We run our own packing and machine-tending cells, and we pay for every repair in them. I want a six-axis collaborative arm with a two-finger gripper that works beside people, in the middle price range, about 4,000 a year. It should carry 5 kg at the tool face, gripper included, and reach 850 mm with the tool pointing down. Every joint should turn at 180°/s and a full turn either way, and the arm should repeat within 0.05 mm. With its gripper it may weigh 24 kg at most, so that two people can move it. The gripper opens from 0 to 140 mm, presses with up to 110 N and picks parts up to 2.5 kg, both boxes and round or odd shapes.

It has to fit what we have. The pedestal tops are 200 mm square, with four M8 bolts and two 8 mm locating pins, all on a 132 mm circle; the foot and its built-in connector stay within that square. The cabinets give 48 V and 200 W on average. The tool face is ISO 9409-1-50-4-M6, because some stations use our own tools, which plug in with an eight-pin M8 plug at 24 V. The arm gets dust and splashes (IP54); the gripper stays dry.

It must meet ISO 10218-1. If the power goes, the gripper keeps its part and a standing arm settles by no more than 40 mm at the tool face. Someone caught under a level forearm must be freed without power, by at most 700 N at its far end. For fitting jobs it should feel contact at the tool, up to 50 N and 10 N m. Our technicians must be able to change a joint's electronics or holding device with hand tools, with the arm still on its pedestal.

**Design reasoning**

## What the load asks of each joint

The worst case is the arm level and stretched. Upper arm and forearm are 425 and 392 mm. The wrist adds up to 141 mm, so the tool face stands 958 mm from the shoulder.

- **Shoulder:** 49 N × 0.958 m = 47 N m. Estimated link masses add 60 N m (8.1 kg at 0.21 m, 5.9 kg at 0.75 m). Total 107 N m.
- **Elbow:** 49 N × 0.533 m = 26 N m, plus about 19 N m of its own weight. Total 45 N m.
- **Wrist 1:** 2.5 kg in the nearly closed fingers at 0.32 m, a 1 kg gripper at 0.2 m and about 2 N m of links. Total 12 N m.

Two joint sizes cover this. The large one is rated 135 N m and peaks at 150; the small one is rated 14 and peaks at 28. The small one would fail at the elbow, so shoulder and elbow get the large one. So does the base, whose bearing takes as tilt what the shoulder takes as torque.

## Choices that set the layout

| Question | Chosen | Rejected |
|---|---|---|
| Forearm position | Beside the upper arm, 131 mm between centrelines, 50 mm between tubes | In line: the tubes collide when the arm folds |
| Reducer | Strain wave, 101:1 | Planetary: one arcminute of backlash is 0.25 mm at 850 mm |
| Holding without power | Pin between the teeth of a ring | Friction brake: its coil must lift the 125 N that presses the linings; the pin's spring is 0.4 N |
| Fingers | Linkage | Slides: 70 mm of guide a side, and no wrapping |
| Holding the part | Self-locking worm | Spur gears, held by a brake alone |

## A joint with a hole through it

Each joint is a tee of two barrels, Ø116 or Ø77. From the output end come gear, frameless motor, brake, and a drive board between two encoders. A tube fixed to the output flange runs through the middle and carries the leads, so none hangs outside.

The large motor gives 1.7 N m × 101 × 0.8 = 137 N m. The small one gives 0.4 × 101 × 0.8 = 32 N m, so there the gear sets the 14 N m rating. 180°/s is 3,030 rpm at the motor. The gear's crossed roller bearing carries the tilting load.

## A brake that can be pushed through

A solenoid holds the pin back; without power it drops between four teeth. The toothed ring is squeezed between two dry linings: 2 × 0.35 × 125 N × 17.5 mm = 1.53 N m, or about 155 N m at the joint. Driven backwards through the gear at 80%, it slips at about 193 N m. That protects the gear and lets a trapped person be freed. At the elbow the nut that presses the linings is backed off half a turn, or 0.375 mm, which leaves 125 × 1.525 / 1.9 = 100 N.

The price is sag. The rotor may turn a quarter turn before a tooth meets the pin, which is 0.89° at the joint.

## Links and seams

The upper tube is Ø86 with a 4.9 mm wall. Stiffness sets it: 5 kg bends it by about 0.1 mm at the tool. Links meet at spigots with radial screws, ten M4 on the large size. At 150 N m of bending the worst one carries 2 × 150 / (10 × 0.056) = 540 N. A stretched rubber ring hides the screws, and its lip presses 0.3 mm on the face across the seam.

## Feeling contact at the tool

Four beams, 5 × 4 mm, join the tool flange to the wrist and carry strain gauges. Shoulder screws with 0.14 mm of gap stop the flange at an estimated 22 N m, with at most 390 MPa in the beams, which yield at 500. A gap of 0.1 mm would stop it at 16 N m, which leaves nothing above the 6 N m of a held part and the 10 N m to be measured.

## Gripper: 110 N from a 32 mm motor

Crank and outer link lie against a stop and act as one 100 mm link parallel to the inner link, so the pads stay parallel. 110 N × 0.1 m is 11 N m a crank. The worm drives both through bronze sectors of 23.6 mm pitch radius: 2 × 11 / 0.0236 = 930 N of thrust, on a bearing good for 1,590 N.

At friction 0.08 to 0.12 the worm needs 1.0 to 1.3 N m. Two 14:58 spur stages give 0.081 × 17.2 × 0.95 = 1.32 N m at the motor's peak current. The worm locks above friction 0.067.

## Materials and processes at 4,000 a year

| Pieces | Material | Process and what it asks |
|---|---|---|
| Joint housings (24,000 a year) | A380 | Die cast; straight cores, draft, 0.5 mm stock on flat seats |
| Elbow | A356 | Cast round a core, since the inside is curved |
| Base, tubes, tube ends | 6061-T6 | Turned; tubes bonded and dowelled |
| Output flanges, sensor body, tool flange | 7075-T6 | Turned, milled |
| Rotor shafts | C45 | Turned; seal track hardened and ground |
| Brake rings | Spring steel | Stamped |
| Caps; seals | PC-ABS; NBR | Moulded |
| Wear rings | Acetal | Laser cut |
| Gripper casing | A380 | Die cast in halves |
| Cranks, carriers, fingertips; links | 7075-T6; 6061-T6 | Milled, anodised |
| Worm, layshaft, spur wheels | 42CrMo4 | Turned, teeth cut; worm and layshaft hardened |
| Sectors | Phosphor bronze | Milled, hobbed |

Motors, strain wave gears, bearings, solenoids, encoders and connectors are bought.

## Leads, assembly and repair

Two power cores and one signal lead run from board to board. They twist along the tubes, and clips take the twist before the plugs. A separate stop line feeds brakes and gate drivers, so an emergency stop drops every pin.

Each joint is built as a module. The arm then grows outward from the base: push in the spigot, drive the screws, stretch on the ring, plug in, close the cap.

For repair, three screws free a cap. The output encoder ring and the board lift off, and the solenoid unscrews from the rear plate. For the clutch, a puller takes the motor's encoder hub, and the rear plate follows. The rear bearing must be pulled before the clutch comes off. With the solenoid out nothing holds the joint, so a prop carries the arm first: a bought telescopic stand with a padded fork and a strap, packed with the arm. It goes under the link beyond the joint, which is set level, as is the upper arm; two people push a dead joint there through its clutch. Under the upper tube, 0.33 m from the shoulder, the prop bears at most 107 / 0.33 = 320 N, and it is rated 1,000 N. Its height of 0.6 to 1.3 m suits pedestals 0.5 to 1.1 m high.

## Check against the brief

| Target | Verdict |
|---|---|
| 5 kg at the tool face | Met: 107 of 135 N m at the shoulder, from estimated masses |
| 2.5 kg parts | Met: 12 of 14 N m at wrist 1; the pads need friction 0.11. Grip on round and odd shapes to be tested |
| 850 mm, tool down | Met: up to 926 mm |
| 180°/s | To be tested under load |
| Full turn either way | Missed at shoulder and elbow. Hanging down, the upper tube comes within 95 mm of the base axis and meets the pedestal, which reaches 100 mm. Beyond about ±160° of elbow (estimate) the wrist meets the base joint. There are no hard stops, so safety-rated limits in the controller stop the shoulder at 130° from upright and the elbow at 150° from straight, before these contacts. At 130° the upper tube passes the level of the pedestal's top 162.5 × tan 50° − 43 / cos 50° = 127 mm out, where the pedestal's corners reach 105 mm. Wrists 1 and 2 make a full turn only in poses where the gripper passes clear: in others its open fingers meet the elbow joint as wrist 1 turns, or wrist 1's cap as wrist 2 turns. So the controller also knows the hand's shape, and stops it before it meets the arm. Within both limits the forearm can still reach the pedestal: with the upper arm level and the elbow bent down by 150°, its far end would lie 392 × sin 30° − 162.5 = 34 mm below the pedestal's top and only 425 − 392 × cos 30° = 86 mm out. So the controller knows the pedestal's shape too, and stops forearm and hand before they meet it. A full turn at shoulder and elbow needs another layout, which has yet to be worked out, unless the buyer accepts the smaller range |
| 0.05 mm | To be tested |
| 24 kg | Met: 21.6 kg |
| Pedestal | Met: bolt circle and pins match; the connector reaches 83.5 mm from the axis |
| 48 V, 200 W | Voltage met; average power to be tested |
| Tool face, M8 plug | Met: four M6 and a 6 mm pin hole on 50 mm, eight-pin M8 socket at 24 V; 0.6 A continuous, and the buyer must say whether his tools need more |
| 0 to 140 mm | Met: 100 × (cos 49.6° − cos 93°) = 70 mm a pad |
| 110 N | To be tested: no margin at friction 0.12, even before losses in pivots and bearings. A higher spur ratio, with slower fingers, has to be worked out |
| Keeps its part | Missed: vibration could loosen a worm so near its locking limit. A power-off brake on the gripper's motor must hold 22 / (47 × 17.2) = 0.027 N m, the load behind a frictionless 47:1 worm. Only 2.2 mm is free behind the motor, so a longer casing and its load on wrist 1 have yet to be worked out |
| IP54 | To be tested |
| ISO 10218-1 | To be tested, once the performance levels of its stops and limits are worked out |
| 40 mm settling | Missed by estimate: 25 mm from tooth spacing, and as a tooth lands, the shoulder's linings slip by 107 × 0.89° / (193 − 107) = 1.1°, another 18 mm. The pin's fall time and the elbow's slip, which is longer with 100 N, come on top. The brake rings need more teeth: eight would halve both figures, and the whole is then to be tested |
| 700 N to free | To be tested, since the linings' friction varies. Pressed with 125 N, they would ask for (193 + 45) / 0.392 = 610 N, lifting 5 kg too, and friction 19% higher would make that 700 N. So the elbow's linings are pressed with only 100 N: (154 + 45) / 0.392 = 510 N, which leaves room for friction 49% higher, and they still hold 124 N m |
| 50 N, 10 N m sensing | Range met. Held out level, the gripper and a 2.5 kg part already put about 6 N m on the beams; 10 N m more makes 16, and the overload stop stands at 1.4 × 16 = 22 N m. Accuracy to be tested |
| Repair on the pedestal | Met for board, and for solenoid with the prop, on pedestals 0.5 to 1.1 m high. Clutch not shown: only 0.7 mm is free under the rear bearing for a puller, and 0.3 mm at the elbow. Unscrewing the nut that presses the linings should push the bearing up and make room for the claws. Bearing and hub must then be pressed back on, and with the gear in place nothing backs up the shaft's nose, so a hand tool for this has yet to be worked out |
| Middle price | Not costed |
| 4,000 a year | Processes chosen for it; output to be tested |
| Few repairs | Not shown: the life of gears, seals and twisting leads needs endurance tests |

Other weak spots:

- The small clutch, driven backwards, slips at about 36 N m, which is also its gear's repeated peak. It holds 29 N m against a load of 12, so its nut must be backed off too, by an amount yet to be set.
- A hard grip lower than 40 to 48 mm up the 64 mm pads, depending on the opening, makes the fingers curl. That suits round parts; boxes must be held near the tips.
- The second spur wheel bears an estimated 910 MPa on unhardened flanks, more than they endure for long. Both wheels must be hardened, and their wear still needs a life test.

The model that follows has no brake on the gripper's motor, no brake rings with more teeth, no hardened spur wheels and no layout with a full turn at shoulder and elbow. Its release waits for the brake, the rings and the wheels, for the open sums and tests and for the buyer's answers.

design.py (build123d, millimetres) builds the pieces and their assembly, and ends with product, the parts list, where each made piece names the folder of its shop programs. Its other words: bodies: what moves as one, the first standing still; joins: how the copies of a body hold; cables: drawn only; order: each copy with the way it comes from, and how far; show: about six seconds of the product at work; stands: false if it is held, hung or bolted down; mounted: what a wall, door or bench holds; yearly: how many are made in a year; spec: the ratings, loads, sizes and flows of such a product; tools: tool points with their payload; tolerances: datums, sizes and fits that matter, by piece. Part 1 of 4:

FILE: design.py
"""Six-axis collaborative arm, 850 mm reach and 5 kg payload, with a 140 mm two-finger adaptive gripper."""

from functools import cache
from math import acos, atan2, cos, degrees, pi, radians, sin, sqrt, tan
from types import SimpleNamespace as Sizes

from build123d import *


# ---------------------------------------------------------------- axes
SHOULDER_HEIGHT = 162.5
UPPER_ARM, FOREARM = 425, 392.2
UPPER_ARM_OFFSET, FOREARM_OFFSET, WRIST_OFFSET = 138, 7, 133.3
WRIST_2, WRIST_3 = 99.7, 99.6
POSE = {"base": 122.5, "shoulder": -111, "elbow": -95, "wrist 1": -26, "wrist 2": 90, "wrist 3": -32.5}
GEAR_RATIO = 101

# ---------------------------------------------------------------- fits, on the radius
SLIP, SEAM_FIT, PRESS, K5, GLUE, RUN = 0.02, 0.04, 0.015, 0.004, 0.04, 0.025
CENTRING, PLASTIC_PRESS, DOWEL_PRESS = 0.008, 0.04, 0.01
STRETCH = 0.021
LEAD_IN = 0.4
DRAFT = 1.5
DIE_STOCK = 0.5
PITCH = {3: 0.5, 4: 0.7, 6: 1}
CLEARANCE = {3: 3.4, 4: 4.5, 6: 6.6}
COUNTERBORE = {3: 6, 4: 7.5}
CAP_HEAD = {3: 5.5, 4: 7}
SUNK_HEAD = 2.24  # ISO 10642, times the thread
DRILL_POINT = 118

# ---------------------------------------------------------------- joint modules
# A module's z runs from its output to its cap, and x along its side port; the barrels cross at the origin.
COLLAR = 2
PILOT, MOUTH = 2, 3
BARREL_WALL, ROTOR_HUB, ROTOR_WEB, ROTOR_RIM = 3, 2.5, 5, 6
BRAKE_RING_T, BRAKE_TEETH, BRAKE_TOOTH = 1.52, 4, 7
WAVE_SPRING_T, PRELOAD_RING_T, CLUTCH_PITCH, LINING_T, PRESSURE_WASHER_T = 1, 5, 0.75, 0.8, 0.91
HUB_SEAT, HUB_RIM, TUBE_FLAT = 4.5, 1.2, 0.25
HEAT_RIB, HEAT_RIB_GAP, HEAT_PAD = (3.2, 15), 2.2, (11, 15, 1.5)
PLATE_T, PLATE_SPIGOT, PLATE_LIP, GATE_LAND = 3.5, 1.5, 1.5, (6, 2, 2)
PLATE_SCREW_ANGLES = (30, 150, 210, 330)
CAP_SCREW_ANGLES = (60, 180, 300)
PORT_LEAD, MOTOR_LEAD, SOLENOID_ANGLE, READER_ANGLE = 0, 120, 240, 60
LEAD_SLOT, LEAD_NOTCH, NOTCH_DEPTH, STUD_RELIEF = 7, 10, 3.5, 6.35
TRACK_LEAD_IN, NOSE_PLAY = (0.4, 1.1), 0.3
BOARD_T, BOARD_HOLE, BOARD_SPACER, SHORT_SPACER, SPACER_STUD, SHORT_STUD = 1.6, 3.2, 12, 10, 6, 4
ENCODER_T, OUTPUT_RING_T, SET_SCREW, ENCODER_GAP, READER = 3, 5, 4, 0.6, (5, 8, 2.4)
SOLENOID_D, SOLENOID_H, SOLENOID_THREAD, SOLENOID_PITCH = 13, 26, 8, 0.75
BRAKE_PIN, BRAKE_STROKE, PIN_REACH, PLUNGER_D, PLUNGER_Z = 5, 3, 10.3, 6, (6, 17)
BRAKE_PLUG_OFFSET = 14
INDEX_PIN, INDEX_PIN_LENGTH, INDEX_NOTCH = 3, 8, 3.2
SUPPORT_PEG, SUPPORT_PEGS, TIE_W = 2.5, ((-7, -3.5), (-7, 3.5)), 2.5
GASKET_GAP = 1
GASKET_ROOM, GASKET_T, GASKET_W, CAP_SKIRT = 3, 3.75, 2.2, 1.2  # 40 Shore A, squeezed by a fifth
BEAD_OUT, BEAD_H, BEAD_EDGE = 1.3, 4, 1.6
CAP_RECESS, CAP_FLOOR, CAP_BOSS, CAP_NOTCH = 6.4, 2, 5.4, 15
PORT_WAIST, SEAM_CHAMFER = 1.2, 0.5
SEAM_SINK, LIP_PRESS, LIP_TIP = 0.25, 0.3, 0.3
CORE_D, BUS_D, RIBBON_D, BEND = 2, 2.4, 1, 3.05  # a lead bends on BEND times its thickness
POWER_LANE, BUS_LANE, CORE_LANE = 1.25, -2.2, 1.05
CLIP_H, CLIP_PEG, CLIP_BARB, CLIP_OUT, DESCENT_OUT, PORT_RUN = 17, 3, 0.35, 4, 12.5, 34

# Plugs and sockets mate along z; `ends` is what a socket's width has beyond its row of pins, `body` the same for its plug.
POWER = Sizes(pitch=3.5, ends=6, deep=6, high=10, body=(4, 3.5), mated=17, hole=1.4, amps=14)  # Molex Ultra-Fit
XH = Sizes(pitch=2.5, ends=4.9, deep=5.8, high=7, body=(4.2, 3.3), mated=9.8, hole=0.95, amps=3)  # JST XH
PICO = Sizes(pitch=1.25, ends=3, deep=3.5, high=4.2, body=(2.6, 2.1), mated=6, hole=0.5, amps=1)  # Molex PicoBlade
SH = Sizes(pitch=1, ends=3, deep=3.6, high=4.3, body=(2.8, 2), mated=6.3, amps=1)  # JST SH
BUS_WAYS = 4  # the RS-485 pair, the stop line and the logic line
PIN_ROW = 1.5  # from the back of a right-angle socket
POWER_RUN = POWER.mated - PIN_ROW + BEND * CORE_D + 1


def module(**sizes):
    """A joint's sizes, with the stations along its axis that follow from them."""
    s = Sizes(**sizes)
    s.face = s.seam + s.gap
    s.spline_z = s.seam + COLLAR
    s.race_z = s.spline_z + s.spline_w
    s.ledge_z = s.spline_z + s.gear_length
    s.brim_z = s.ledge_z - s.brim
    s.journal_r, s.seat_r, s.bearing_w = s.bearing[0] / 2, s.bearing[1] / 2, s.bearing[2]
    s.front_z = s.ledge_z - s.bearing_w + 1
    s.stack_z = s.ledge_z + s.web + s.coil_gap + s.winding
    s.stack_top = s.stack_z + s.stack
    s.brake_z = s.stack_top + s.winding + 2
    s.washer_z = s.brake_z - LINING_T - PRESSURE_WASHER_T
    s.collar_z = s.washer_z - s.clutch_spring
    s.nut_z = s.brake_z + BRAKE_RING_T + LINING_T
    s.flat = s.clutch_thread / 2 - 0.55
    s.rear_z = s.brake_z + 8
    s.nose_r = s.journal_r - 0.5
    s.nose_z = s.spline_z - s.seal[1] + 0.5
    s.track_top = s.spline_z + 1
    s.nose_bore = s.tube[0] / 2 + NOSE_PLAY
    s.tail_r = min(s.nose_r, s.tube_bearing[1] / 2)
    s.hub_z = s.rear_z + s.bearing_w
    s.tube_bearing_z = s.hub_z + HUB_SEAT + 0.5
    s.ring_seat_r = s.tube_bearing[0] / 2 - 0.25
    s.deck_z = s.rear_z + PLATE_SPIGOT
    s.plate_top = s.deck_z + PLATE_T
    s.board_z = s.plate_top + BOARD_SPACER
    s.board_top = s.board_z + BOARD_T
    s.motor_ring_z = s.board_z - READER[2] - ENCODER_GAP - ENCODER_T
    s.output_ring_z = s.board_top + READER[2] + ENCODER_GAP
    s.barrel_r = s.stator_r + BARREL_WALL
    s.lip_r = s.seat_r - 1.8
    s.flange_z = s.seam - s.band
    s.tube_z = s.flange_z + 1
    return s


LARGE = module(
    name="Large", r=58, seam=-62.5, port=75.5, blend=10, rim=(9, 39, 59), crown=(53, 72), cap_edge=10,
    gap=1.5, band=10.5, ring_t=1.5, post_r=49.5, posts=(20, 8, 20),
    wall=4, cap_wall=2.5, bore=53, mouth_r=55.4, collar_r=54.7, ledge=6.5, web=4,
    screw=4, seam_screws=10, seam_screw=10, seam_row=5,
    gear_r=55, gear_length=34, spline_r=42.5, spline_w=11, pitch_r=32, race_r=44, brim=4,  # size 25 hat gear
    gear_row=51, gear_screws=12, gear_phase=15, gear_screw=30, output_row=38.5, output_screws=16, output_screw=25,
    bearing=(25, 37, 7), stator_r=42.5, air_r=27.25, stack=23, winding=4.5, coil_gap=1.5, shaft_r=14, shaft_bore=10.25,
    plate_row=46.5, core_row=46.5, brake_r=29, tube=(19.05, 14.2), tube_seat_r=9.2, encoder_r=19, board_r=53.5,
    clutch_r=18, lining_r=20.5, clutch_spring=2.5, clutch_thread=27, spring_r=15.4, tube_bearing=(17, 23, 4), hub_r=13.5, track_r=11, seal=(14, 4),
    phase=POWER, plug_r=24.5, drop_r=47.5, motor_lead_d=2, power_way=(322, 228), bus_way=20, port_way=125, heat_ribs=(29.5, 36.5),
)
SMALL = module(
    name="Small", r=38.5, seam=-49.7, port=50, blend=7, rim=(3, 26, 39.5), crown=(56, 56), cap_edge=9,
    gap=1, band=7.8, ring_t=1, post_r=29.5, posts=(20, 20, 20),
    wall=3.2, cap_wall=2.2, bore=34.5, mouth_r=36.3, collar_r=35.8, ledge=5.5, web=3,
    screw=3, seam_screws=8, seam_screw=8, seam_row=3.6,
    gear_r=35, gear_length=23.5, spline_r=25, spline_w=6.5, pitch_r=17.8, race_r=26.5, brim=2.5,  # size 14 hat gear
    gear_row=32, gear_screws=8, gear_phase=0, gear_screw=22, output_row=22, output_screws=8, output_screw=18,
    bearing=(17, 26, 5), stator_r=25, air_r=13.75, stack=12, winding=4, coil_gap=3.5, shaft_r=9.75, shaft_bore=7,
    plate_row=30, core_row=28.5, brake_r=22, tube=(12.7, 9.4), tube_seat_r=6.1, encoder_r=13.5, board_r=33.5,
    clutch_r=12.5, lining_r=14, clutch_spring=1.8, clutch_thread=19, spring_r=10.7, tube_bearing=(12, 18, 4), hub_r=10, track_r=7.5, seal=(10.5, 3),
    phase=XH, plug_r=17.5, drop_r=32, motor_lead_d=1.5, power_way=(153, 281), bus_way=322, port_way=144, heat_ribs=(),
)
MEDIUM = Sizes(name="Medium", r=43, port=73, gap=1.5, band=10.5, ring_t=1.5, bore=38, screw=4, seam_screws=8, seam_screw=10, seam_row=5)
LONG_PORT = WRIST_OFFSET - FOREARM_OFFSET + SMALL.seam

# ---------------------------------------------------------------- base
BASE_R, BASE_FOOT, BASE_NECK = 74.5, 17, 85
BASE_H = SHOULDER_HEIGHT + LARGE.seam
BASE_ROW, BASE_HOLE = 66, 8.5
BASE_DOWEL, BASE_DOWEL_DEPTH = 8, 9
SCALLOP_R, SCALLOP_ROW, SCALLOP_FLANK, SCALLOP_Z = 10, 67.7, 45, 15  # room for an ISO 7089 M8 washer
COVER_R, COVER_T, COVER_RECESS, COVER_ROW, COVER_SCREWS, COVER_PHASE = 60, 1.52, 3.5, 56.7, 8, 22.5
O_RING_CORD, COVER_SEAL_DEPTH = 1.5, 1.2
INLET_Z, INLET_Y, INLET_SPOT, INLET_THREAD, INLET_FLATS = 24, 69.5, 29, 16, 19  # M16 x 1.5, with room for a socket wrench

# ---------------------------------------------------------------- elbow and tubes
ELBOW_SEAM = UPPER_ARM_OFFSET - FOREARM_OFFSET + LARGE.seam
ELBOW_ROWS = (  # round sections, from the inside of the bend (x, z) to its outside, and their wall
    ((LARGE.r, ELBOW_SEAM - LARGE.band), (-LARGE.r, ELBOW_SEAM - LARGE.band), 7),
    ((58, 55), (-55, 33), 5.5), ((58.5, 52), (-42, 3), 4.5), ((59, 49), (-19, -21), 4.5),
    ((60, 46.5), (10, -36), 4.5), ((61, 44.5), (38, -41.5), 5.5),
    ((MEDIUM.port - MEDIUM.band, MEDIUM.r), (MEDIUM.port - MEDIUM.band, -MEDIUM.r), 7),
)
UPPER_TUBE_R, FOREARM_TUBE_R = 43, 37.5
UPPER_TUBE_BORE, FOREARM_TUBE_BORE, FOREARM_SEAT = 38.1, 66.675 / 2, 33.7
TUBE_PIN, TUBE_PIN_DEPTH, UPPER_PIN_ROW, FOREARM_PIN_ROW = 2, 4, 40.5, 35.6
FLARE = 18
TUBE_SEAT = 4  # tubes and flared ends are bonded pieces
UPPER_TUBE = UPPER_ARM - 2 * (LARGE.port + TUBE_SEAT)
FOREARM_TUBE = FOREARM - MEDIUM.port - SMALL.port - 2 * TUBE_SEAT

# ---------------------------------------------------------------- sensing flange, z from the tool face toward the tool
TOOL_R, TOOL_RECESS_R, TOOL_RECESS, TOOL_ROW, TOOL_SCREW, TOOL_PIN = 31.5, 15.75, 6.2, 25, 6, 6  # ISO 9409-1-50-4-M6
TOOL_STEP = 6.5
TOOL_THREAD, TOOL_PIN_DEPTH, TOOL_SEAL_Z, TOOL_SEAL_R = 7.5, 6, -9, 30.8
SENSOR_SEAM = -WRIST_3 - SMALL.seam
SENSOR_BORE, SENSOR_WEB, SENSOR_HUB_R, SENSOR_ROW, SENSOR_WAY = 33, (-19, -15), 14.5, 10, 4
OVERLOAD_GAP, OVERLOAD_SHOULDER, OVERLOAD_HOLE, OVERLOAD_THREAD, OVERLOAD_PHASE = 0.14, (4, 5), 4.3, 5, 15
TOOL_T = OVERLOAD_GAP - SENSOR_WEB[0] - OVERLOAD_SHOULDER[1]
BEAM_W, WINDOW_R, WINDOW_CORNER = 5, (15, 25), 1.7
SENSOR_PIN, SENSOR_PIN_L, SENSOR_PINS = 4, 12, (10, -11)  # unlike radii, so that the flange goes on one way
TOOL_BOARD_R, TOOL_POST_R = 32, 28
TOOL_BOARD_Z = SENSOR_WEB[0] - SHORT_SPACER
GAUGE_R, GAUGE = 19.6, (7, 4, 0.4)  # a beam bends in an S, so each half bridge has one grid at either end
RIBBON_R, RIBBON_NOTCH, SIGNAL_ROW, TOOL_CLIP_X, TOOL_PLUG_X = 29.8, 7, 22, 10, 12.5
SIGNAL_LEADS = ((45, 45), (135, 135), (225, 225), (315, 315))  # angles at the board's rim and at the plug
IO_LEADS, IO_WAYS = ((273, 284),), 5  # the M8 socket's inputs and outputs, on a plug that fits no gauge's socket
SUPPLY_LEADS = ((267, 255), (90, 90))  # to the M8 socket and to the flange's contacts, on two pins a pole
SOCKET_Z, SOCKET_FLAT, SOCKET_FLAT_W, SOCKET_THREAD = -24.5, 36.5, 13, 8  # M8 eight-pin

# ---------------------------------------------------------------- gripper, in the tool's frame
DRUM_R, DRUM_Z, DRUM_EDGE, DRUM_SLOPE = 37.5, (3, 36), 6, 3
HEAD_Y, HEAD_TOP, HEAD_EDGE, HEAD_ROOT = 11.3, 89.3, 6, 5
CASING_WALL, CASING_BORE, HEAD_ROOM_TOP = 2.7, 34.6, 80.5
CRANK_PIVOT, INNER_PIVOT = Vector(30.6, 54.9), Vector(12.7, 61.4)
CASING_SCREWS = ((31.3, 38.3, 0), (24.6, 71.3, 36))  # x, z and the way to the nearest wall
CASING_SCREW_Y = 5
PIVOT_BOSS_R, PIVOT_BOSS_Y = 7.5, 14.5
PIVOT_D, BUSH_D, PIN_LENGTH = 5, 6, 27.5
CLIP_GROOVE, CLIP_T, CLIP_BACK, CLIP_LUG, CLIP_EYE, CLIP_TURNS = 4.8, 0.6, 1.1, 2.5, 1, (-90, -90, 110)  # DIN 471, 5 x 0.6
CRANK_PIN, CRANK_HUB, HUB_GAP, HUB_BLEND, WINDOW_LIP = 18, 8, 0.3, 2.5, (32, 64.8, 34)
CRANK_FORK = CRANK_HUB + 0.2
AXLE_SEAT, AXLE_POSITION = 5.03, 0.03  # the axles are pressed into the rear casing, and the front casing slips over both
OVERRUN, STOP_RISE, BUSH_PLAY = 0.5, 0.04, 0.015  # the stop's rise takes up the play of the pivots
CRANK_END_HOLE = 2.5
CRANK, CRANK_T, CRANK_R, CRANK_OPEN, HUMP, HUMP_R, HUMP_HOLE, HUMP_SINK = 31.75, 10, 5, -6.7, Vector(23.7, 9.7), 6, 3.2, 5.5
INNER_LINK, INNER_OPEN, LINK_R, LINK_W = 100, 49.6, 6, 24
FORK_Y, FORK_DEPTH, TIP_FORK = (12, 14.7, 17, 19.7), 32, 12
LINK_HOLES, ANCHOR, ANCHOR_D = (18, 27), 9, 2.5
OUTER_BEND, OUTER_BEND_R, OUTER_FORK, OUTER_FORK_SLOPE = Vector(20, -25.5), 30, 13.5, 22
CARRIER_T, CARRIER_R, CARRIER_POST, CARRIER_TOP = 14.5, 5.5, 7, 37.5
TICKS, TICK_W, TICK_DEPTH = (23.5, 28), 1.2, 0.3
SIDE_PLAY, WRAP_GRIP, CURL_TRAVEL = 0.15, 35, 32.2
OPENING, GRIPPER_H = 140, 209
TIP_L, TIP_W, TIP_T, TIP_CORNER, PAD_T, TIP_SCREWS, TIP_DOWEL = 64, 27, 5, 5, 1.5, (6, 22), 14
PALM_X, PALM_Z, PALM_VEE, PALM_SCREW = 15.7, 85.7, (8, 1.6), (11.3, 5)
LAMP_Z, LAMP_D = 6.3, 3
COUPLING_R, COUPLING_H, COUPLING_PILOT, CONTACT_R, CONTACT_ROW = 35.5, 8, 1.2, 5, 3
CONTACT_PEG, CONTACT_PEG_L, CONTACT_PEG_OUT, CONTACT_HEAD, PAD_SINK, FLEX_T = 2, 2.5, 2.5, 1.5, 0.5, 0.3
PADS_Z = -TOOL_RECESS - PAD_SINK
WELL_R, WELL_Z = 17.3, 2  # the coupling's well for the motor
KEY_PIN, KEY_PIN_L, KEY_ANGLE, KEY_Z, KEY_R = 2.5, 8, 345, 5.8, 36
MOUNT_X, MOUNT_Y, MOUNT_SEAT, MOUNT_WALL = 9, 26, 32, 1.25
GRIP_MOTOR_R, GRIP_MOTOR_L, MOTOR_PILOT, MOTOR_SHAFT_R, MOTOR_ROW, MOTOR_THREAD = 16, 16.8, (6, 1.5), 2, 11, 4
EAR_Z, EAR_R, EAR_SEAT, EAR_PIN, EAR_PIN_L, EAR_PIN_Y, MOTOR_PLATE_T, MOTOR_SPACER = 24, 4.5, 14, 2.5, 6, 30.2, 3.04, (8, 8)
MOTOR_FACE = EAR_Z - MOTOR_PLATE_T
GRIP_BOARD_Z = MOTOR_FACE - MOTOR_SPACER[0] - BOARD_T
GRIP_BOARD_R, GRIP_PAD_X, HALL_ROW, HALL_ANGLE, LAMP_PAD = 32.5, 24, 27, -40, (0, 30.7)
SPUR_MODULE, PINION_TEETH, WHEEL_TEETH, SPUR_SHIFT, SPUR_BACKLASH = 0.5, 14, 58, 0.3, 0.03  # two like stages, 17.2:1
WHEEL_Z, WHEEL_T, LAY_ANGLE, LAY_SEAT_Z = (24.8, 28.8), 3.5, 30, 33.75
LAY_JOURNAL_R, LAY_BUSH_R, LAY_BUSH_L, LAY_FLANGE, LAY_BOSS = 1.5, 2.25, 3, (3.75, 0.75), (8.5, 5, 4.8)
MODULE, SECTOR_TEETH, SECTOR_COUNT, PRESSURE_ANGLE, LEAD_ANGLE, BACKLASH = 1, 47, 10, 20, 4.1, 0.1
SECTOR_T, SECTOR_FACE, SECTOR_RIM, SECTOR_ANGLE, SECTOR_DOWEL = 4.76, 7.94, 19.4, 166, 14
SECTOR_R = MODULE * SECTOR_TEETH / 2 / cos(radians(LEAD_ANGLE))
SECTOR_TIP = SECTOR_R + 1.7 * MODULE
WORM_R, WORM_LEAD = CRANK_PIVOT.X - SECTOR_R, 2 * pi * SECTOR_R / SECTOR_TEETH
WORM_Z, WORM_THREAD_Z, WORM_JOURNAL_R, WORM_NECK_R, WORM_FLAT, END_PLAY = (WHEEL_Z[1], 75), (47, 63), 3, 4.6, 2.5, 0.1
THRUST_R, THRUST_T = 6, 4.5  # F6-12M
WORM_BUSH_R, WORM_BUSH_L, BUSH_FLANGE, TIP_BUSH_L = 4, 5, 1, 7
RIB_FACES, RIB_T, RIB_X = (39.5, 70.5), 4.5, 8.3
COIL_R, COIL_WIRE, COIL_PITCH, COILS, COIL_LEGS, COIL_POCKET, MANDREL_D, MANDREL_L = 4.8, 1, 1.05, 7, (10, 7), 8.9, 8, 8
WORM_SHOULDERS = RIB_FACES[0] + BUSH_FLANGE + THRUST_T + END_PLAY, RIB_FACES[1] - BUSH_FLANGE - THRUST_T


def polar(r, angle):
    return Vector(r * cos(radians(angle)), r * sin(radians(angle)))


def heading(v):
    return degrees(atan2(v.Y, v.X))


def lean(height, angle=DRAFT):
    return height * tan(radians(angle))


LAY_CENTRE = polar(SPUR_MODULE * (PINION_TEETH + WHEEL_TEETH) / 2, LAY_ANGLE)
CRANK_TIP = CRANK_PIVOT + polar(CRANK, CRANK_OPEN)
INNER_TIP = INNER_PIVOT + polar(INNER_LINK, INNER_OPEN)
OUTER_TIP = CRANK_PIVOT + polar(INNER_LINK, INNER_OPEN)
OUTER_LINK, OUTER_OPEN, CARRIER_SPAN = (OUTER_TIP - CRANK_TIP).length, heading(OUTER_TIP - CRANK_TIP), OUTER_TIP - INNER_TIP
TIP_SEAT = Vector(OPENING / 2 + PAD_T + TIP_T, GRIPPER_H - TIP_L) - INNER_TIP
GRIP_TRAVEL = degrees(acos((INNER_TIP.X - OPENING / 2 - INNER_PIVOT.X) / INNER_LINK)) - INNER_OPEN
STOP_FACE, STOP_ANGLE = HUMP.Y + HUMP_R, 90 + CRANK_OPEN - OUTER_OPEN
COIL_START = INNER_OPEN + 180 + degrees(acos((COIL_R + (COIL_WIRE + ANCHOR_D) / 2) / ANCHOR))
COIL_TURN = 360 * (COILS + 1) - COIL_START
ON_FLOOR = (Align.CENTER, Align.CENTER, Align.MIN)
FROM_LEFT = (Align.MIN, Align.CENTER)


# ================================================================ sketches and features
def outline(*corners):
    """A polygon. A corner's third number rounds it, or chamfers it if negative."""
    with BuildSketch() as sketch:
        Polygon(*[c[:2] for c in corners], align=None)
        for x, y, size in (c for c in corners if len(c) > 2):
            corner = sketch.vertices().sort_by_distance((x, y, 0))[0]
            if size > 0:
                fillet(corner, size)
            else:
                chamfer(corner, -size)
    return sketch.sketch


def half_section(*corners):
    """An outline of radii and heights, to be revolved about z."""
    return Plane.XZ * outline(*corners)


def ring_section(inner, outer, low, high):
    return half_section((inner, low), (outer, low), (outer, high), (inner, high))


def wrapped(*circles):
    """The outline that runs anticlockwise round circles (centre, radius); a negative radius is a hollow."""
    circles = [(Vector(centre), r) for centre, r in circles]
    lines = []
    for (a, ra), (b, rb) in zip(circles, circles[1:] + circles[:1]):
        side = polar(1, heading(b - a) - degrees(acos((ra - rb) / (b - a).length)))
        lines.append((a + side * ra, b + side * rb))
    with BuildSketch() as sketch:
        with BuildLine():
            for (start, end), (onward, _) in zip(lines, lines[1:] + lines[:1]):
                Line(start, end)
                if (onward - end).length > 1e-6:
                    TangentArc(end, onward, tangent=end - start)
        make_face()
    return sketch.sketch


def spaced(count, phase=0):
    return [phase + 360 * k / count for k in range(count)]


def around(r, z, angles, down=False):
    """Places on a bolt circle, looking up or down."""
    return [Rot(0, 0, a) * Pos(r, 0, z) * Rot(180 * down, 0, 0) for a in angles]


def radial(r, z, angles):
    """Places on a cylinder, looking outward."""
    return [Rot(0, 0, a) * Pos(r, 0, z) * Rot(0, 90, 0) for a in angles]


def hole(*steps, point=False, sink=0, above=0.3):
    """What a hole takes away: steps of (diameter, depth) down from z = 0, with a drill point or a countersink."""
    corners, top = [(0, above)], above
    if sink:
        corners, top = [(0, above), (sink / 2, above), (sink / 2, 0)], (steps[0][0] - sink) / 2
    for d, depth in steps:
        corners += [(d / 2, top), (d / 2, -depth)]
        top = -depth
    with BuildPart() as cutter:
        revolve(half_section(*corners, (0, top - point * lean(steps[-1][0] / 2, 90 - DRILL_POINT / 2))), Axis.Z)
    return cutter.part


def tapped(d, depth):
    return hole((d, depth), (d - PITCH[d], depth + 2 * PITCH[d]), point=True)


def reamed(d, depth):
    return hole((d, depth), (round(d - 0.2, 1), depth + 0.6), point=True)


def tight(d):
    """The reamer for a dowel that is pressed in."""
    return d - 2 * DOWEL_PRESS


def cut(cutter, places):
    add([place * cutter for place in places], mode=Mode.SUBTRACT)


# ================================================================ seams
# A seam's z = 0 is the end face of the port, which lies below it; the index pin is on +x.
def seam_angles(s):
    return spaced(s.seam_screws, 180 / s.seam_screws)


def seam_screws(s):
    return radial(s.r - s.ring_t - SEAM_SINK, -s.seam_row, seam_angles(s))


def side_port(length):
    return Pos(length, 0, 0) * Rot(0, 90, 0)


def index_depth(s):
    return INDEX_PIN_LENGTH - (s.r - s.ring_t - s.bore) + 0.5


def cut_port(s, place):
    """End face, ring band, spigot bore, index notch and countersunk screw holes."""
    depth = s.band + 1
    revolve(place * half_section((0, 5), (0, -depth), (s.bore, -depth), (s.bore, -LEAD_IN), (s.bore + LEAD_IN, 0), (s.r - s.ring_t, 0),
                                 (s.r - s.ring_t, -s.band), (s.r + 3, -s.band), (s.r + 3, 5)), Axis.Z.located(place), mode=Mode.SUBTRACT)
    extrude(place * outline((s.bore - 1, -INDEX_NOTCH / 2), (s.r, -INDEX_NOTCH / 2), (s.r, INDEX_NOTCH / 2), (s.bore - 1, INDEX_NOTCH / 2)),
            amount=s.seam_row + INDEX_NOTCH / 2 + 0.2, both=True, mode=Mode.SUBTRACT)
    cut(hole((CLEARANCE[s.screw], 5), sink=SUNK_HEAD * s.screw), [place * at for at in seam_screws(s)])


def cut_spigot(s, seam=0):
    """Radial threads and the seat of the index pin."""
    cut(tapped(s.screw, s.seam_screw - 1.5), radial(s.bore, seam - s.seam_row, seam_angles(s)))
    cut(reamed(tight(INDEX_PIN), index_depth(s)), radial(s.bore, seam - s.seam_row, [0]))


def make_seam_ring(s):
    """It is stretched over the screws, so its bore is under the band's size. Its greased lip presses on the end face across the seam."""
    bore, edge = round((s.r - s.ring_t) * (1 - STRETCH), 1), s.gap - 0.1
    lip, tip = bore + s.ring_t - SEAM_CHAMFER - 0.1, s.gap + LIP_PRESS
    with BuildPart() as ring:
        revolve(half_section((bore, -s.band), (s.r + 0.2, -s.band), (s.r + 0.2, edge, 0.5), (lip + 0.4, edge), (lip, tip), (lip - LIP_TIP, tip), (bore, s.gap / 2)), Axis.Z)
    return ring.part


def make_wear_ring(s):
    with BuildPart() as ring:
        revolve(ring_section(s.collar_r + 0.2, s.r - s.ring_t, 0, s.gap - 0.2), Axis.Z)
    return ring.part


# ================================================================ housing and cap
@cache
def over_rim(r, rim, lift=0):
    """All that lies above the curved joint between housing and cap."""
    reach, far = r + 2, 3 * r
    with BuildPart() as room:
        with BuildSketch(Plane.XZ):
            with BuildLine():
                arc = ThreePointArc((-reach, rim[0] + lift), (0, rim[1] + lift), (reach, rim[2] + lift))
                Polyline(arc @ 1, (far, rim[2] + lift), (far, far), (-far, far), (-far, rim[0] + lift), arc @ 0)
            make_face()
        extrude(amount=far, both=True)
    return room.part


def over_housing(s):
    """The same, less the stator's barrel and its bosses, which keep their level deck where the rim is lower."""
    with BuildPart() as room:
        add(over_rim(s.r, s.rim))
        Cylinder(s.r - s.wall - 1, s.plate_top, align=ON_FLOOR, mode=Mode.SUBTRACT)
    return room.part


def housing_skin(s, port):
    """Two blended barrels, with stock on both end faces."""
    length = 3 * s.r
    with BuildPart() as skin:
        Cylinder(s.r, 4 * s.r, rotation=(0, 0, 180))
        revolve(half_section((0, 0), (length, 0), (length, s.r + PORT_WAIST * (length / (port - s.band) - 1)), (0, s.r - PORT_WAIST)), Axis.X)
        fillet(skin.edges().filter_by(GeomType.BSPLINE), s.blend)
        split(bisect_by=Plane.XY.offset(s.face - DIE_STOCK))
        split(bisect_by=Plane.YZ.offset(port + DIE_STOCK), keep=Keep.BOTTOM)
    return skin.part


def gear_room(s):
    """The cored room of the gear, round the hub of the front bearing."""
    low, ledge, hub = s.face - DIE_STOCK, s.ledge_z - DIE_STOCK, s.front_z - WAVE_SPRING_T - 2
    mouth, hub_r = s.gear_r - 0.3, s.seat_r + s.web - 0.5
    with BuildPart() as room:
        revolve(half_section((0, low), (mouth, low), (mouth - lean(ledge - low, 1), ledge, 0.8), (s.race_r, ledge), (s.race_r - 2, s.ledge_z + 0.3),
                             (hub_r + 0.5, s.ledge_z + 0.3, 1.5), (hub_r, hub, 1), (s.lip_r - 0.25, hub), (s.lip_r - 0.45, hub + 2.5), (0, hub + 2.5)), Axis.Z)
        with Locations(around(s.core_row, ledge, PLATE_SCREW_ANGLES)):
            Cone(0.7 * s.screw, 0.5 * s.screw, 4.5 * s.screw, align=ON_FLOOR)
    return room.part


def motor_room(s):
    """The cored room under the cap, round the stator's barrel and its four bosses."""
    floor, deck, top = s.ledge_z + s.ledge, s.deck_z + DIE_STOCK, s.r + 12
    wall, bore, seat, web = s.r - s.wall, s.stator_r - 0.3, s.seat_r - 0.4, s.ledge_z + s.web
    seat_z, step = s.front_z - WAVE_SPRING_T + DIE_STOCK, s.stack_z + DIE_STOCK
    with BuildPart() as room:
        revolve(half_section((0, seat_z), (seat - 0.4, seat_z), (seat, web), (bore - 1.7, web, 1.5), (bore - 1.3, step), (bore - lean(deck - step, 1), step),
                             (bore, deck), (s.barrel_r, deck), (s.barrel_r + lean(deck - floor, 1), floor, 1), (wall, floor, 1),
                             (wall + lean(top - floor, 0.8), top), (0, top)), Axis.Z)
        boss, boss_top = 0.6 * s.screw + 1.3, deck + 0.3
        with BuildSketch(Plane.XY.offset(boss_top)):
            with Locations(around(s.plate_row, 0, PLATE_SCREW_ANGLES)):
                Circle(boss)
                Rectangle(s.plate_row - s.barrel_r + 1, 2 * boss, align=(Align.MAX, Align.CENTER))
        extrude(amount=floor - boss_top, taper=-0.8, mode=Mode.SUBTRACT)
    return room.part


def port_room(s, port):
    """The cored side port, which opens into the motor's room above the gear's ledge."""
    mouth, end, floor, top = s.bore - 0.3, port + DIE_STOCK, s.ledge_z + s.ledge, s.r + 12
    sill, wall = floor + 2, s.r - s.wall
    with BuildPart() as room:
        revolve(half_section((0, 0), (end, 0), (end, mouth), (0, mouth - lean(end, 1))), Axis.X)
        revolve(half_section((0, -top), (s.r + 0.5, -top), (s.r + 0.5, sill - 0.5), (wall + lean(sill - floor, 0.8), sill),
                             (wall + lean(top - floor, 0.8), top), (0, top)), Axis.Z, mode=Mode.SUBTRACT)
    return room.part


def gear_angles(s):
    return spaced(s.gear_screws, s.gear_phase)


def stud_reliefs(s):
    """Where the board spacers' studs come down close to the stator's barrel."""
    return around(s.post_r + 1, s.deck_z, CAP_SCREW_ANGLES) if s.post_r - s.barrel_r < STUD_RELIEF / 2 else []


def make_housing(s, port):
    with BuildPart() as housing:
        add(housing_skin(s, port))
        for room in (over_housing(s), gear_room(s), motor_room(s), port_room(s, port)):
            add(room, mode=Mode.SUBTRACT)
        # seat of the gear
        revolve(half_section((0, s.face - 1), (s.r + 4, s.face - 1), (s.r + 4, s.face), (s.mouth_r, s.face, -0.3), (s.mouth_r, s.face + MOUTH),
                             (s.gear_r, s.face + MOUTH), (s.gear_r, s.ledge_z), (s.race_r - 3, s.ledge_z), (s.race_r - 3, s.face), (0, s.face)),
                Axis.Z, mode=Mode.SUBTRACT)
        # the edge beside the seam ring
        tip, depth = s.r + 0.2, SEAM_CHAMFER + 0.2
        revolve(half_section((tip - 2 * depth, s.face - depth), (tip + 2 * depth, s.face - depth), (tip, s.face + depth)), Axis.Z, mode=Mode.SUBTRACT)
        # the shaft's way is the datum that the seats on both sides share
        cut(hole((2 * s.lip_r, 4)), [Pos(0, 0, s.front_z)])
        # seats of front bearing, stator and rear plate
        low, deck_r = s.front_z - WAVE_SPRING_T, s.plate_row + s.screw + 1
        revolve(half_section((0, low), (s.seat_r, low), (s.seat_r, s.ledge_z + s.web - LEAD_IN), (s.seat_r + 1, s.ledge_z + s.web + 1 - LEAD_IN),
                             (s.seat_r + 1, s.stack_z), (s.stator_r, s.stack_z), (s.stator_r, s.deck_z, -LEAD_IN),
                             (deck_r, s.deck_z), (deck_r, s.deck_z + 1), (0, s.deck_z + 1)), Axis.Z, mode=Mode.SUBTRACT)
        with Locations(around(s.stator_r + 2, s.stack_top, [MOTOR_LEAD])):
            Box(8, LEAD_SLOT, s.deck_z - s.stack_top + 1, align=ON_FLOOR, mode=Mode.SUBTRACT)
        for place in stud_reliefs(s):
            cut(hole((STUD_RELIEF, SPACER_STUD - PLATE_T + 1)), [place])
        cut(tapped(s.screw, s.ledge + 2 * PITCH[s.screw]), around(s.gear_row, s.ledge_z, gear_angles(s), down=True))
        cut(tapped(s.screw, s.seam_screw - 1), around(s.plate_row, s.deck_z, PLATE_SCREW_ANGLES))
        cut_port(s, side_port(port))
    return housing.part


def cap_dome(s, wall=0):
    """The cap's outside, or with a wall its inside."""
    height, foot = 1.5 * s.r, s.r + 0.6 - wall
    crown = Plane((0, 0, sum(s.crown) / 2), z_dir=((s.crown[0] - s.crown[1]) / (2 * s.r), 0, 1)).offset(-wall)
    with BuildPart() as dome:
        Cone(foot, foot - lean(height), height, align=ON_FLOOR)
        split(bisect_by=crown, keep=Keep.BOTTOM)
        fillet(dome.faces().filter_by(GeomType.PLANE).sort_by(Axis.Z)[-1].edges(), s.cap_edge - wall)
    return dome.part


def cap_seats(s):
    """Where the cap rests on its three spacers."""
    return [around(s.post_r, s.board_top + post, [angle])[0] for angle, post in zip(CAP_SCREW_ANGLES, s.posts)]


def cap_bead(s, inset, top):
    height, foot = 1.5 * s.r, s.r + 0.6 + BEAD_OUT - inset
    with BuildPart() as bead:
        Cone(foot, foot - lean(height), height, align=ON_FLOOR)
        add(over_rim(s.r, s.rim, top), mode=Mode.SUBTRACT)
    return bead.part


def cap_notch(r):
    """A round-ended notch that runs outward from a screw, with draft."""
    with BuildPart() as notch:
        with BuildSketch():
            SlotCenterPoint((CAP_NOTCH / 2, 0), (0, 0), 2 * r)
        extrude(amount=CAP_NOTCH, taper=-DRAFT)
    return notch.part


def cap_room(s):
    with BuildPart() as room:
        add(cap_dome(s, s.cap_wall))
        cut(cap_notch(CAP_BOSS), cap_seats(s))
        add(cap_bead(s, CAP_SKIRT, GASKET_ROOM))  # the gasket's rebate
    return room.part


def cap_skin(s):
    """Dome, bead and screw notches."""
    with BuildPart() as skin:
        add(cap_bead(s, 0, GASKET_GAP + BEAD_H))
        fillet(skin.edges().filter_by(GeomType.BSPLINE), BEAD_EDGE)
        add(cap_dome(s))
        cut(cap_notch(CAP_RECESS / 2), [seat * Pos(0, 0, CAP_FLOOR) for seat in cap_seats(s)])
        with Locations(cap_seats(s)):
            Cone(CLEARANCE[3] / 2, CLEARANCE[3] / 2 + lean(CAP_FLOOR), CAP_FLOOR, align=ON_FLOOR, mode=Mode.SUBTRACT)
    return skin.part


def make_cap(s):
    with BuildPart() as cap:
        add(cap_skin(s))
        add(cap_room(s), mode=Mode.SUBTRACT)
        add(over_rim(s.r, s.rim, GASKET_GAP), mode=Mode.INTERSECT)
    return cap.part


def gasket_section(s):
    outer = round(s.r + 0.5 + BEAD_OUT - CAP_SKIRT - lean(s.rim[2] + GASKET_T), 1)
    return ring_section(outer - GASKET_W, outer, 0, 1.5 * s.r)


def make_gasket(s):
    with BuildPart() as gasket:
        revolve(gasket_section(s), Axis.Z)
        add(over_rim(s.r, s.rim), mode=Mode.INTERSECT)
        add(over_rim(s.r, s.rim, GASKET_T), mode=Mode.SUBTRACT)
    return gasket.part


# ================================================================ inside a joint
def output_angles(s):
    return spaced(s.output_screws)


def make_output_flange(s):
    pilot, floor = s.spline_r + SLIP, s.spline_z - s.seal[1]
    with BuildPart() as flange:
        revolve(half_section((s.tube_seat_r, s.tube_z, -LEAD_IN), (s.pitch_r - 3, s.tube_z), (s.pitch_r - 2, s.flange_z), (s.bore - SEAM_FIT, s.flange_z, -0.6),
                             (s.bore - SEAM_FIT, s.seam), (s.collar_r, s.seam), (s.collar_r, s.spline_z, -0.3), (pilot + 3, s.spline_z),
                             (pilot + 3, s.spline_z + PILOT, -0.3), (pilot, s.spline_z + PILOT, -LEAD_IN), (pilot, s.spline_z),
                             (s.seal[0], s.spline_z, -LEAD_IN), (s.seal[0], floor), (s.tube_seat_r, floor, -0.15)), Axis.Z)
        cut(hole((COUNTERBORE[s.screw], s.screw + 0.2), (CLEARANCE[s.screw], s.band + COLLAR)), around(s.output_row, s.flange_z, output_angles(s), down=True))
        cut_spigot(s, s.seam)
    return flange.part


def cable_tube_blank(s):
    outer, inner, top, seat = s.tube[0] / 2, s.tube[1] / 2, s.output_ring_z + OUTPUT_RING_T, s.tube_seat_r - RUN
    floor, journal, ring = s.spline_z - s.seal[1], s.tube_bearing[0] / 2 + K5, s.ring_seat_r - CENTRING
    with BuildPart() as tube:
        revolve(half_section((inner, s.tube_z, -0.3), (seat, s.tube_z, -0.3), (seat, floor), (outer, floor), (outer, s.tube_bearing_z), (journal, s.tube_bearing_z),
                             (journal, s.output_ring_z, -0.1), (ring, s.output_ring_z), (ring, top, -0.3), (inner, top, -0.3)), Axis.Z)
    return tube.part


def make_cable_tube(s):
    """Bonded into the output flange; its far end runs in a bearing, just under the code ring's seat and flat."""
    with BuildPart() as tube:
        add(cable_tube_blank(s))
        with Locations((s.ring_seat_r - TUBE_FLAT + 1, 0, s.output_ring_z + 0.5)):
            Box(2, s.tube[0], OUTPUT_RING_T, align=ON_FLOOR, mode=Mode.SUBTRACT)
    return tube.part


def thread_relief(s):
    """Its radius and its two ends."""
    low = s.brake_z + BRAKE_RING_T
    return s.flat - 0.05, (low, low + 1.3)


def rotor_shaft_blank(s):
    """The seal's hardened track is smaller than the wave generator's seat, which passes over it freely."""
    (narrower, longer), cone = TRACK_LEAD_IN, lean(s.shaft_bore - s.nose_bore, 90 - DRILL_POINT / 2)
    tail, journal, thread = s.hub_z + HUB_SEAT, s.journal_r + K5, s.clutch_thread / 2
    relief, (low, high) = thread_relief(s)
    with BuildPart() as shaft:
        revolve(half_section((s.shaft_bore, s.race_z), (s.nose_bore, s.race_z - cone), (s.nose_bore, s.nose_z), (s.track_r - narrower, s.nose_z),
                             (s.track_r, s.nose_z + longer), (s.track_r, s.track_top),
                             (s.nose_r + PRESS, s.track_top, -0.3), (s.nose_r + PRESS, s.race_z), (journal, s.race_z, -0.15),
                             (journal, s.front_z + s.bearing_w), (s.shaft_r, s.front_z + s.bearing_w, -0.3), (s.shaft_r, s.stack_top + 1),
                             (s.clutch_r, s.stack_top + 1, -0.3), (s.clutch_r, s.collar_z, -0.3), (s.shaft_r, s.collar_z), (s.shaft_r, low),
                             (relief, low), (relief, high), (thread, high), (thread, s.rear_z, -LEAD_IN), (journal, s.rear_z),
                             (journal, s.hub_z - 0.3, -0.15), (s.tail_r + DOWEL_PRESS, s.hub_z - 0.3), (s.tail_r + DOWEL_PRESS, tail, -0.3), (s.shaft_bore, tail)), Axis.Z)
    return shaft.part


def make_rotor_shaft(s):
    """Two flats drive the clutch's pressure washer and seat the preload ring's set screw."""
    with BuildPart() as shaft:
        add(rotor_shaft_blank(s))
        with Locations(around(s.flat + 1, s.washer_z - 1, spaced(2))):
            Box(2, 2 * s.shaft_r, s.hub_z - s.washer_z, align=ON_FLOOR, mode=Mode.SUBTRACT)
    return shaft.part


def brake_ring_corners(s):
    """A light star, since the pin must stop the ring itself before the clutch slips."""
    root, tip, half = s.lining_r + 0.5, s.brake_r + 2, BRAKE_TOOTH / 2
    foot = Vector(sqrt(root ** 2 - half ** 2), half)
    between = polar(root / cos(radians(180 / BRAKE_TEETH - heading(foot))), 180 / BRAKE_TEETH)
    corners = []
    for angle in spaced(BRAKE_TEETH, 180 / BRAKE_TEETH):
        for x, y, r in ((foot.X, -half, 1.5), (tip, -half, 1), (tip, half, 1), (foot.X, half, 1.5), (between.X, between.Y, 0.8 * root)):
            corner = Vector(x, y).rotate(Axis.Z, angle)
            corners.append((corner.X, corner.Y, r))
    return corners


def make_brake_ring(s):
    with BuildPart() as ring:
        extrude(outline(*brake_ring_corners(s)), amount=BRAKE_RING_T)
        Hole(s.shaft_r + 0.1)
    return ring.part


def washer_hole(s):
    with BuildSketch() as opening:
        Circle(s.shaft_r + 0.1)
        Rectangle(2 * s.flat + 0.2, 3 * s.shaft_r, mode=Mode.INTERSECT)
    return opening.sketch


def make_pressure_washer(s):
    with BuildPart() as washer:
        Cylinder(s.lining_r, PRESSURE_WASHER_T, align=ON_FLOOR)
        extrude(washer_hole(s), amount=PRESSURE_WASHER_T, mode=Mode.SUBTRACT)
    return washer.part


def preload_holes(s):
    return radial(s.lining_r, PRELOAD_RING_T / 2, spaced(3))


def make_preload_ring(s):
    """A ring nut that sets the slip torque. One of its three holes faces a flat at each sixth of a turn."""
    thread = s.clutch_thread / 2
    with BuildPart() as ring:
        revolve(half_section((thread, 0), (s.lining_r, 0, -0.2), (s.lining_r, PRELOAD_RING_T), (thread, PRELOAD_RING_T)), Axis.Z)
        cut(hole((3, s.lining_r - thread + 1)), preload_holes(s))
    return ring.part


def make_encoder_hub(s):
    """It carries the motor's code ring and the cable tube's bearing. A puller takes it off the shaft by its rim."""
    seat, top, rim, step = s.tube_bearing[1] / 2, s.tube_bearing_z + s.tube_bearing[2], s.encoder_r - 0.5, s.hub_z + HUB_SEAT
    bore = [(seat, step), (s.tail_r, step)] if seat > s.tail_r else []
    with BuildPart() as hub:
        revolve(half_section((s.tail_r, s.hub_z, -0.3), (s.hub_r - GLUE, s.hub_z), (s.hub_r - GLUE, s.motor_ring_z - HUB_RIM), (rim, s.motor_ring_z - HUB_RIM),
                             (rim, s.motor_ring_z), (s.hub_r - GLUE, s.motor_ring_z), (s.hub_r - GLUE, top, -0.3), (seat, top, -0.3), *bore), Axis.Z)
    return hub.part


def notched_disc(s, r):
    """A disc with notches for the motor's lead and the leads to the side port."""
    with BuildSketch() as disc:
        Circle(r)
        with Locations(around(s.drop_r - NOTCH_DEPTH + 15, 0, (PORT_LEAD, MOTOR_LEAD))):
            RectangleRounded(30, LEAD_NOTCH, 2, mode=Mode.SUBTRACT)
    return disc.sketch

def rear_plate_casting(s):
    low, deck, top, lip = s.rear_z, s.deck_z - DIE_STOCK, s.rear_z + s.bearing_w + PLATE_LIP, s.rear_z + s.bearing_w - DIE_STOCK
    hub = s.seat_r + s.web - 1.3
    with BuildPart() as plate:
        extrude(Plane.XY.offset(deck) * notched_disc(s, s.board_r + 0.3), amount=s.plate_top - deck)
        draft([f for f in plate.faces() if abs(f.normal_at().Z) < 0.5], Plane.XY.offset(deck), 3)
        revolve(half_section((0, low), (s.stator_r + 0.4, low), (s.stator_r + 0.6, deck), (hub + 0.3, deck), (hub, top, 0.8), (0, top)), Axis.Z)
        fillet(plate.edges().filter_by_position(Axis.Z, s.plate_top - 0.1, s.plate_top + 0.1).sort_by_distance((0, 0, s.plate_top))[0], 0.6)
        for r in s.heat_ribs:  # one under each row of the bridge's transistors
            with BuildSketch(around(r, s.board_z - HEAT_RIB_GAP, [MOTOR_LEAD])[0]):
                RectangleRounded(*HEAT_RIB, 1)
            extrude(amount=HEAT_RIB_GAP - BOARD_SPACER, taper=-2)
        with Locations((0, -s.board_r - 0.4, deck)):
            Box(*GATE_LAND, align=(Align.CENTER, Align.MIN, Align.MIN))
        revolve(half_section((0, low), (s.seat_r - 0.3, low), (s.seat_r - 0.7, lip), (s.lip_r, lip), (s.lip_r + 0.15, top), (0, top)), Axis.Z, mode=Mode.SUBTRACT)
    return plate.part


def make_rear_plate(s):
    with BuildPart() as plate:
        add(rear_plate_casting(s))
        spigot, seat = s.stator_r - CENTRING, s.rear_z + s.bearing_w
        revolve(half_section((spigot - LEAD_IN, s.rear_z), (s.r, s.rear_z), (s.r, s.deck_z), (spigot, s.deck_z), (spigot, s.rear_z + LEAD_IN)), Axis.Z, mode=Mode.SUBTRACT)
        revolve(half_section((0, s.rear_z), (s.seat_r + LEAD_IN, s.rear_z), (s.seat_r, s.rear_z + LEAD_IN), (s.seat_r, seat), (0, seat)), Axis.Z, mode=Mode.SUBTRACT)
        cut(hole((CLEARANCE[s.screw], PLATE_T)), around(s.plate_row, s.plate_top, PLATE_SCREW_ANGLES))
        cut(hole((3, PLATE_T)), around(s.post_r, s.plate_top, CAP_SCREW_ANGLES))
        cut(hole((SOLENOID_THREAD, PLATE_T + PLATE_SPIGOT)), around(s.brake_r, s.plate_top, [SOLENOID_ANGLE]))
    return plate.part


def on_board(s, at, turn):
    return Pos(at.X, at.Y, s.board_top) * Rot(0, 0, turn)


def lying(kind):
    """A right-angle socket over its row of pins, with its mouth toward +x."""
    return Pos(-PIN_ROW, 0, kind.deep / 2) * Rot(0, 90, 0)


def descent(s, angle):
    """Where a lead from the cable tube comes down to the board."""
    return polar(s.encoder_r + DESCENT_OUT, angle)


def power_rows(s):
    """The pins of the power sockets, for the cable tube and for the side port."""
    out, onward = s.power_way
    return [on_board(s, descent(s, out) + polar(POWER_RUN, onward), onward + 180),
            on_board(s, Vector(s.drop_r, POWER_LANE) + polar(PORT_RUN, s.port_way), s.port_way + 180)]


def bus_rows(s):
    return [on_board(s, descent(s, s.bus_way), s.bus_way), on_board(s, Vector(s.drop_r - 2 * BEND * BUS_D - 0.1, BUS_LANE), 0)]


def phase_row(s):
    return on_board(s, polar(s.plug_r, MOTOR_LEAD), MOTOR_LEAD)


def brake_row(s):
    return on_board(s, polar(s.brake_r, SOLENOID_ANGLE), SOLENOID_ANGLE) * Pos(0, BRAKE_PLUG_OFFSET) * Rot(0, 0, -90)


def lead_clips(s):
    return around(s.encoder_r + CLIP_OUT, s.board_top, (s.power_way[0], s.bus_way))


def make_drive_board(s):
    with BuildPart() as board:
        extrude(notched_disc(s, s.board_r), amount=BOARD_T)
        Hole(s.tube[0] / 2 + 1)
        with Locations(around(s.post_r, 0, CAP_SCREW_ANGLES)):
            Hole(BOARD_HOLE / 2)
        with Locations(around(s.brake_r, 0, [SOLENOID_ANGLE])):
            Hole(SOLENOID_D / 2 + 0.5)
        with Locations((0, 0, -s.board_top)):
            for rows, kind, ways in ((power_rows(s), POWER, 2), (bus_rows(s), PICO, BUS_WAYS), ([phase_row(s)], s.phase, 3)):
                with Locations(rows), GridLocations(0, kind.pitch, 1, ways):
                    Hole(kind.hole / 2)
            with Locations(lead_clips(s)):
                Hole(CLIP_PEG / 2)
        with Locations([(s.drop_r + x, y) for x, y in SUPPORT_PEGS]):
            Hole(SUPPORT_PEG / 2)
    return board.part


CHANNEL_BACK, CHANNEL_SIDE = 0.2 - NOTCH_DEPTH, LEAD_NOTCH / 2 - 0.2


def make_cable_support():
    """A channel that lines the notches of rear plate and board. Its two legs are shut in between them."""
    back, side, wall, front = CHANNEL_BACK, CHANNEL_SIDE, 1.2, 0.8
    channel = outline((back, -side, 2), (front, -side), (front, wall - side), (back + wall, wall - side, 0.8),
                      (back + wall, side - wall, 0.8), (front, side - wall), (front, side), (back, side, 2))
    with BuildPart() as support:
        extrude(channel, amount=PLATE_T - 0.5, taper=0.5)
        mirror(about=Plane.XY)
        extrude(channel, amount=BOARD_SPACER + BOARD_T + TIE_W + 0.5, taper=0.5)
        with BuildSketch():
            with Locations([(x + 1.6, y) for x, y in SUPPORT_PEGS]):
                RectangleRounded(6.2, SUPPORT_PEG, 0.5)
        extrude(amount=BOARD_SPACER - 0.2, taper=0.5)
        with Locations([(x, y, BOARD_SPACER - 0.2) for x, y in SUPPORT_PEGS]):
            Cone(SUPPORT_PEG / 2 - 0.15, SUPPORT_PEG / 2 - 0.3, 2.2, align=ON_FLOOR)
    return support.part


def make_cable_tie():
    with BuildPart() as tie:
        with BuildSketch() as band:
            add(outline((CHANNEL_BACK, -CHANNEL_SIDE, 2), (2, -CHANNEL_SIDE, 1.2), (2, CHANNEL_SIDE, 1.2), (CHANNEL_BACK, CHANNEL_SIDE, 2)))
            inside = band.face()
            offset(amount=1)
            with Locations((-1.5, CHANNEL_SIDE + 2)):
                RectangleRounded(4, 4, 0.5)
            add(inside, mode=Mode.SUBTRACT)
        extrude(amount=TIE_W)
    return tie.part


def make_lead_clip(height):
    """A cable tie on a post whose split, barbed peg snaps into the board; the lead runs along x."""
    peg, tip = CLIP_PEG / 2 - RUN, -BOARD_T - 2
    with BuildPart() as clip:
        revolve(half_section((0, tip), (peg - CLIP_BARB, tip), (CLIP_PEG / 2 + CLIP_BARB, -BOARD_T), (peg, -BOARD_T), (peg, 0), (0, 0)), Axis.Z)
        Box(1, 2 * CLIP_PEG, -2 * tip, mode=Mode.SUBTRACT)
        Box(TIE_W, 4, height - BUS_D / 2, align=ON_FLOOR)
        with BuildSketch(Plane.YZ), Locations((0, height)):
            SlotCenterToCenter(2 * CORE_LANE, BUS_D + 2)
            SlotCenterToCenter(2 * CORE_LANE, BUS_D + 0.1, mode=Mode.SUBTRACT)
        extrude(amount=TIE_W / 2, both=True)
    return clip.part


def set_screw_seat(s, r):
    return radial(r, s.output_ring_z + OUTPUT_RING_T / 2, [0])[0]


def make_output_encoder_ring(s):
    """Its soft-tipped set screw clocks it on the thin tube's flat, and lets it come off, and the drive board after it."""
    with BuildPart() as ring:
        revolve(ring_section(s.ring_seat_r, s.encoder_r, s.output_ring_z, s.output_ring_z + OUTPUT_RING_T), Axis.Z)
        cut(hole((3, s.encoder_r)), [set_screw_seat(s, s.encoder_r)])
    return ring.part


def make_stator(s):
    slots, bore = 18, s.air_r + 0.25
    with BuildPart() as stator:
        revolve(half_section((bore, 0), (s.stator_r - GLUE, 0, -0.3), (s.stator_r - GLUE, s.stack), (bore, s.stack)), Axis.Z)
        with BuildSketch():
            with PolarLocations(bore, slots, 180 / slots):
                Rectangle(2, 1.2)
        extrude(amount=s.stack, mode=Mode.SUBTRACT)
    return stator.part


def make_winding(s):
    """The eighteen coil ends on one face of the stator."""
    slots, inner, outer = 18, s.air_r + 1.5, s.stator_r - 2.3
    with BuildPart() as winding:
        revolve(half_section((inner, 0), (outer, 0), (outer, s.winding, -1), (inner, s.winding, -1)), Axis.Z)
        with BuildSketch(Plane.XY.offset(1)):
            with PolarLocations((inner + outer) / 2, slots, 180 / slots):
                Rectangle(outer - inner + 2, 0.8)
        extrude(amount=s.winding, mode=Mode.SUBTRACT)
    return winding.part


def make_webbed_rotor(s):
    """Magnets and their yoke, on a web and a hub."""
    bore, hub, rim, length = s.shaft_r + GLUE, s.shaft_r + ROTOR_HUB, s.air_r - ROTOR_RIM, s.stack + 2
    recess = (length - ROTOR_WEB) / 2
    with BuildPart() as rotor:
        revolve(half_section((bore, 0), (s.air_r, 0, -LEAD_IN), (s.air_r, length), (bore, length, -LEAD_IN)), Axis.Z)
        for low in (0, length - recess):
            revolve(ring_section(hub, rim, low, low + recess), Axis.Z, mode=Mode.SUBTRACT)
    return rotor.part


def make_ring(inner, outer, height):
    """Magnet rings, encoder rings, bushes, seals, linings, and wave springs drawn flat."""
    with BuildPart() as ring:
        revolve(ring_section(inner, outer, 0, height), Axis.Z)
    return ring.part


def make_shaft_seal(s):
    """Its lip faces the gear's grease, and is drawn 0.2 into its track."""
    outer, width = s.seal[0] + PLASTIC_PRESS, s.seal[1]
    with BuildPart() as seal:
        revolve(half_section((s.track_r + 0.5, 0), (outer, 0, -0.3), (outer, width), (outer - 1, width), (outer - 1, 1.2), (s.track_r + 1.2, 1.2),
                             (s.track_r + 0.8, width - 0.2), (s.track_r - 0.2, width - 0.6)), Axis.Z)
    return seal.part


def make_circular_spline(s):
    with BuildPart() as spline:
        revolve(half_section((s.pitch_r + 0.1, s.spline_z), (s.spline_r, s.spline_z, -LEAD_IN), (s.spline_r, s.race_z), (s.pitch_r + 0.1, s.race_z)), Axis.Z)
        cut(hole((CLEARANCE[s.screw], s.spline_w)), around(s.output_row, s.race_z, output_angles(s)))
    return spline.part


def make_flexspline(s):
    skin, back = 0.6, s.ledge_z - 0.8
    with BuildPart() as spline:
        revolve(half_section((s.pitch_r - skin, s.spline_z + 1), (s.pitch_r, s.spline_z + 1), (s.pitch_r, back - skin), (s.race_r + 1, back - skin),
                             (s.race_r + 1, s.brim_z), (s.gear_r - CENTRING, s.brim_z), (s.gear_r - CENTRING, s.ledge_z, -LEAD_IN), (s.race_r + 1, s.ledge_z),
                             (s.race_r + 1, back), (s.pitch_r - skin, back, 0.6)), Axis.Z)
        cut(hole((CLEARANCE[s.screw], s.brim)), around(s.gear_row, s.ledge_z, gear_angles(s)))
    return spline.part


def make_wave_generator(s):
    hub, low, top = s.nose_r, s.spline_z + 2, s.race_z
    rim = s.pitch_r - 0.7
    with BuildPart() as cam:
        revolve(half_section((hub, low), (rim, low), (rim, top), (rim - 1, top), (rim - 1, top - 1), (rim - 4, top - 1), (rim - 4, top), (hub, top, -0.15)), Axis.Z)
    return cam.part
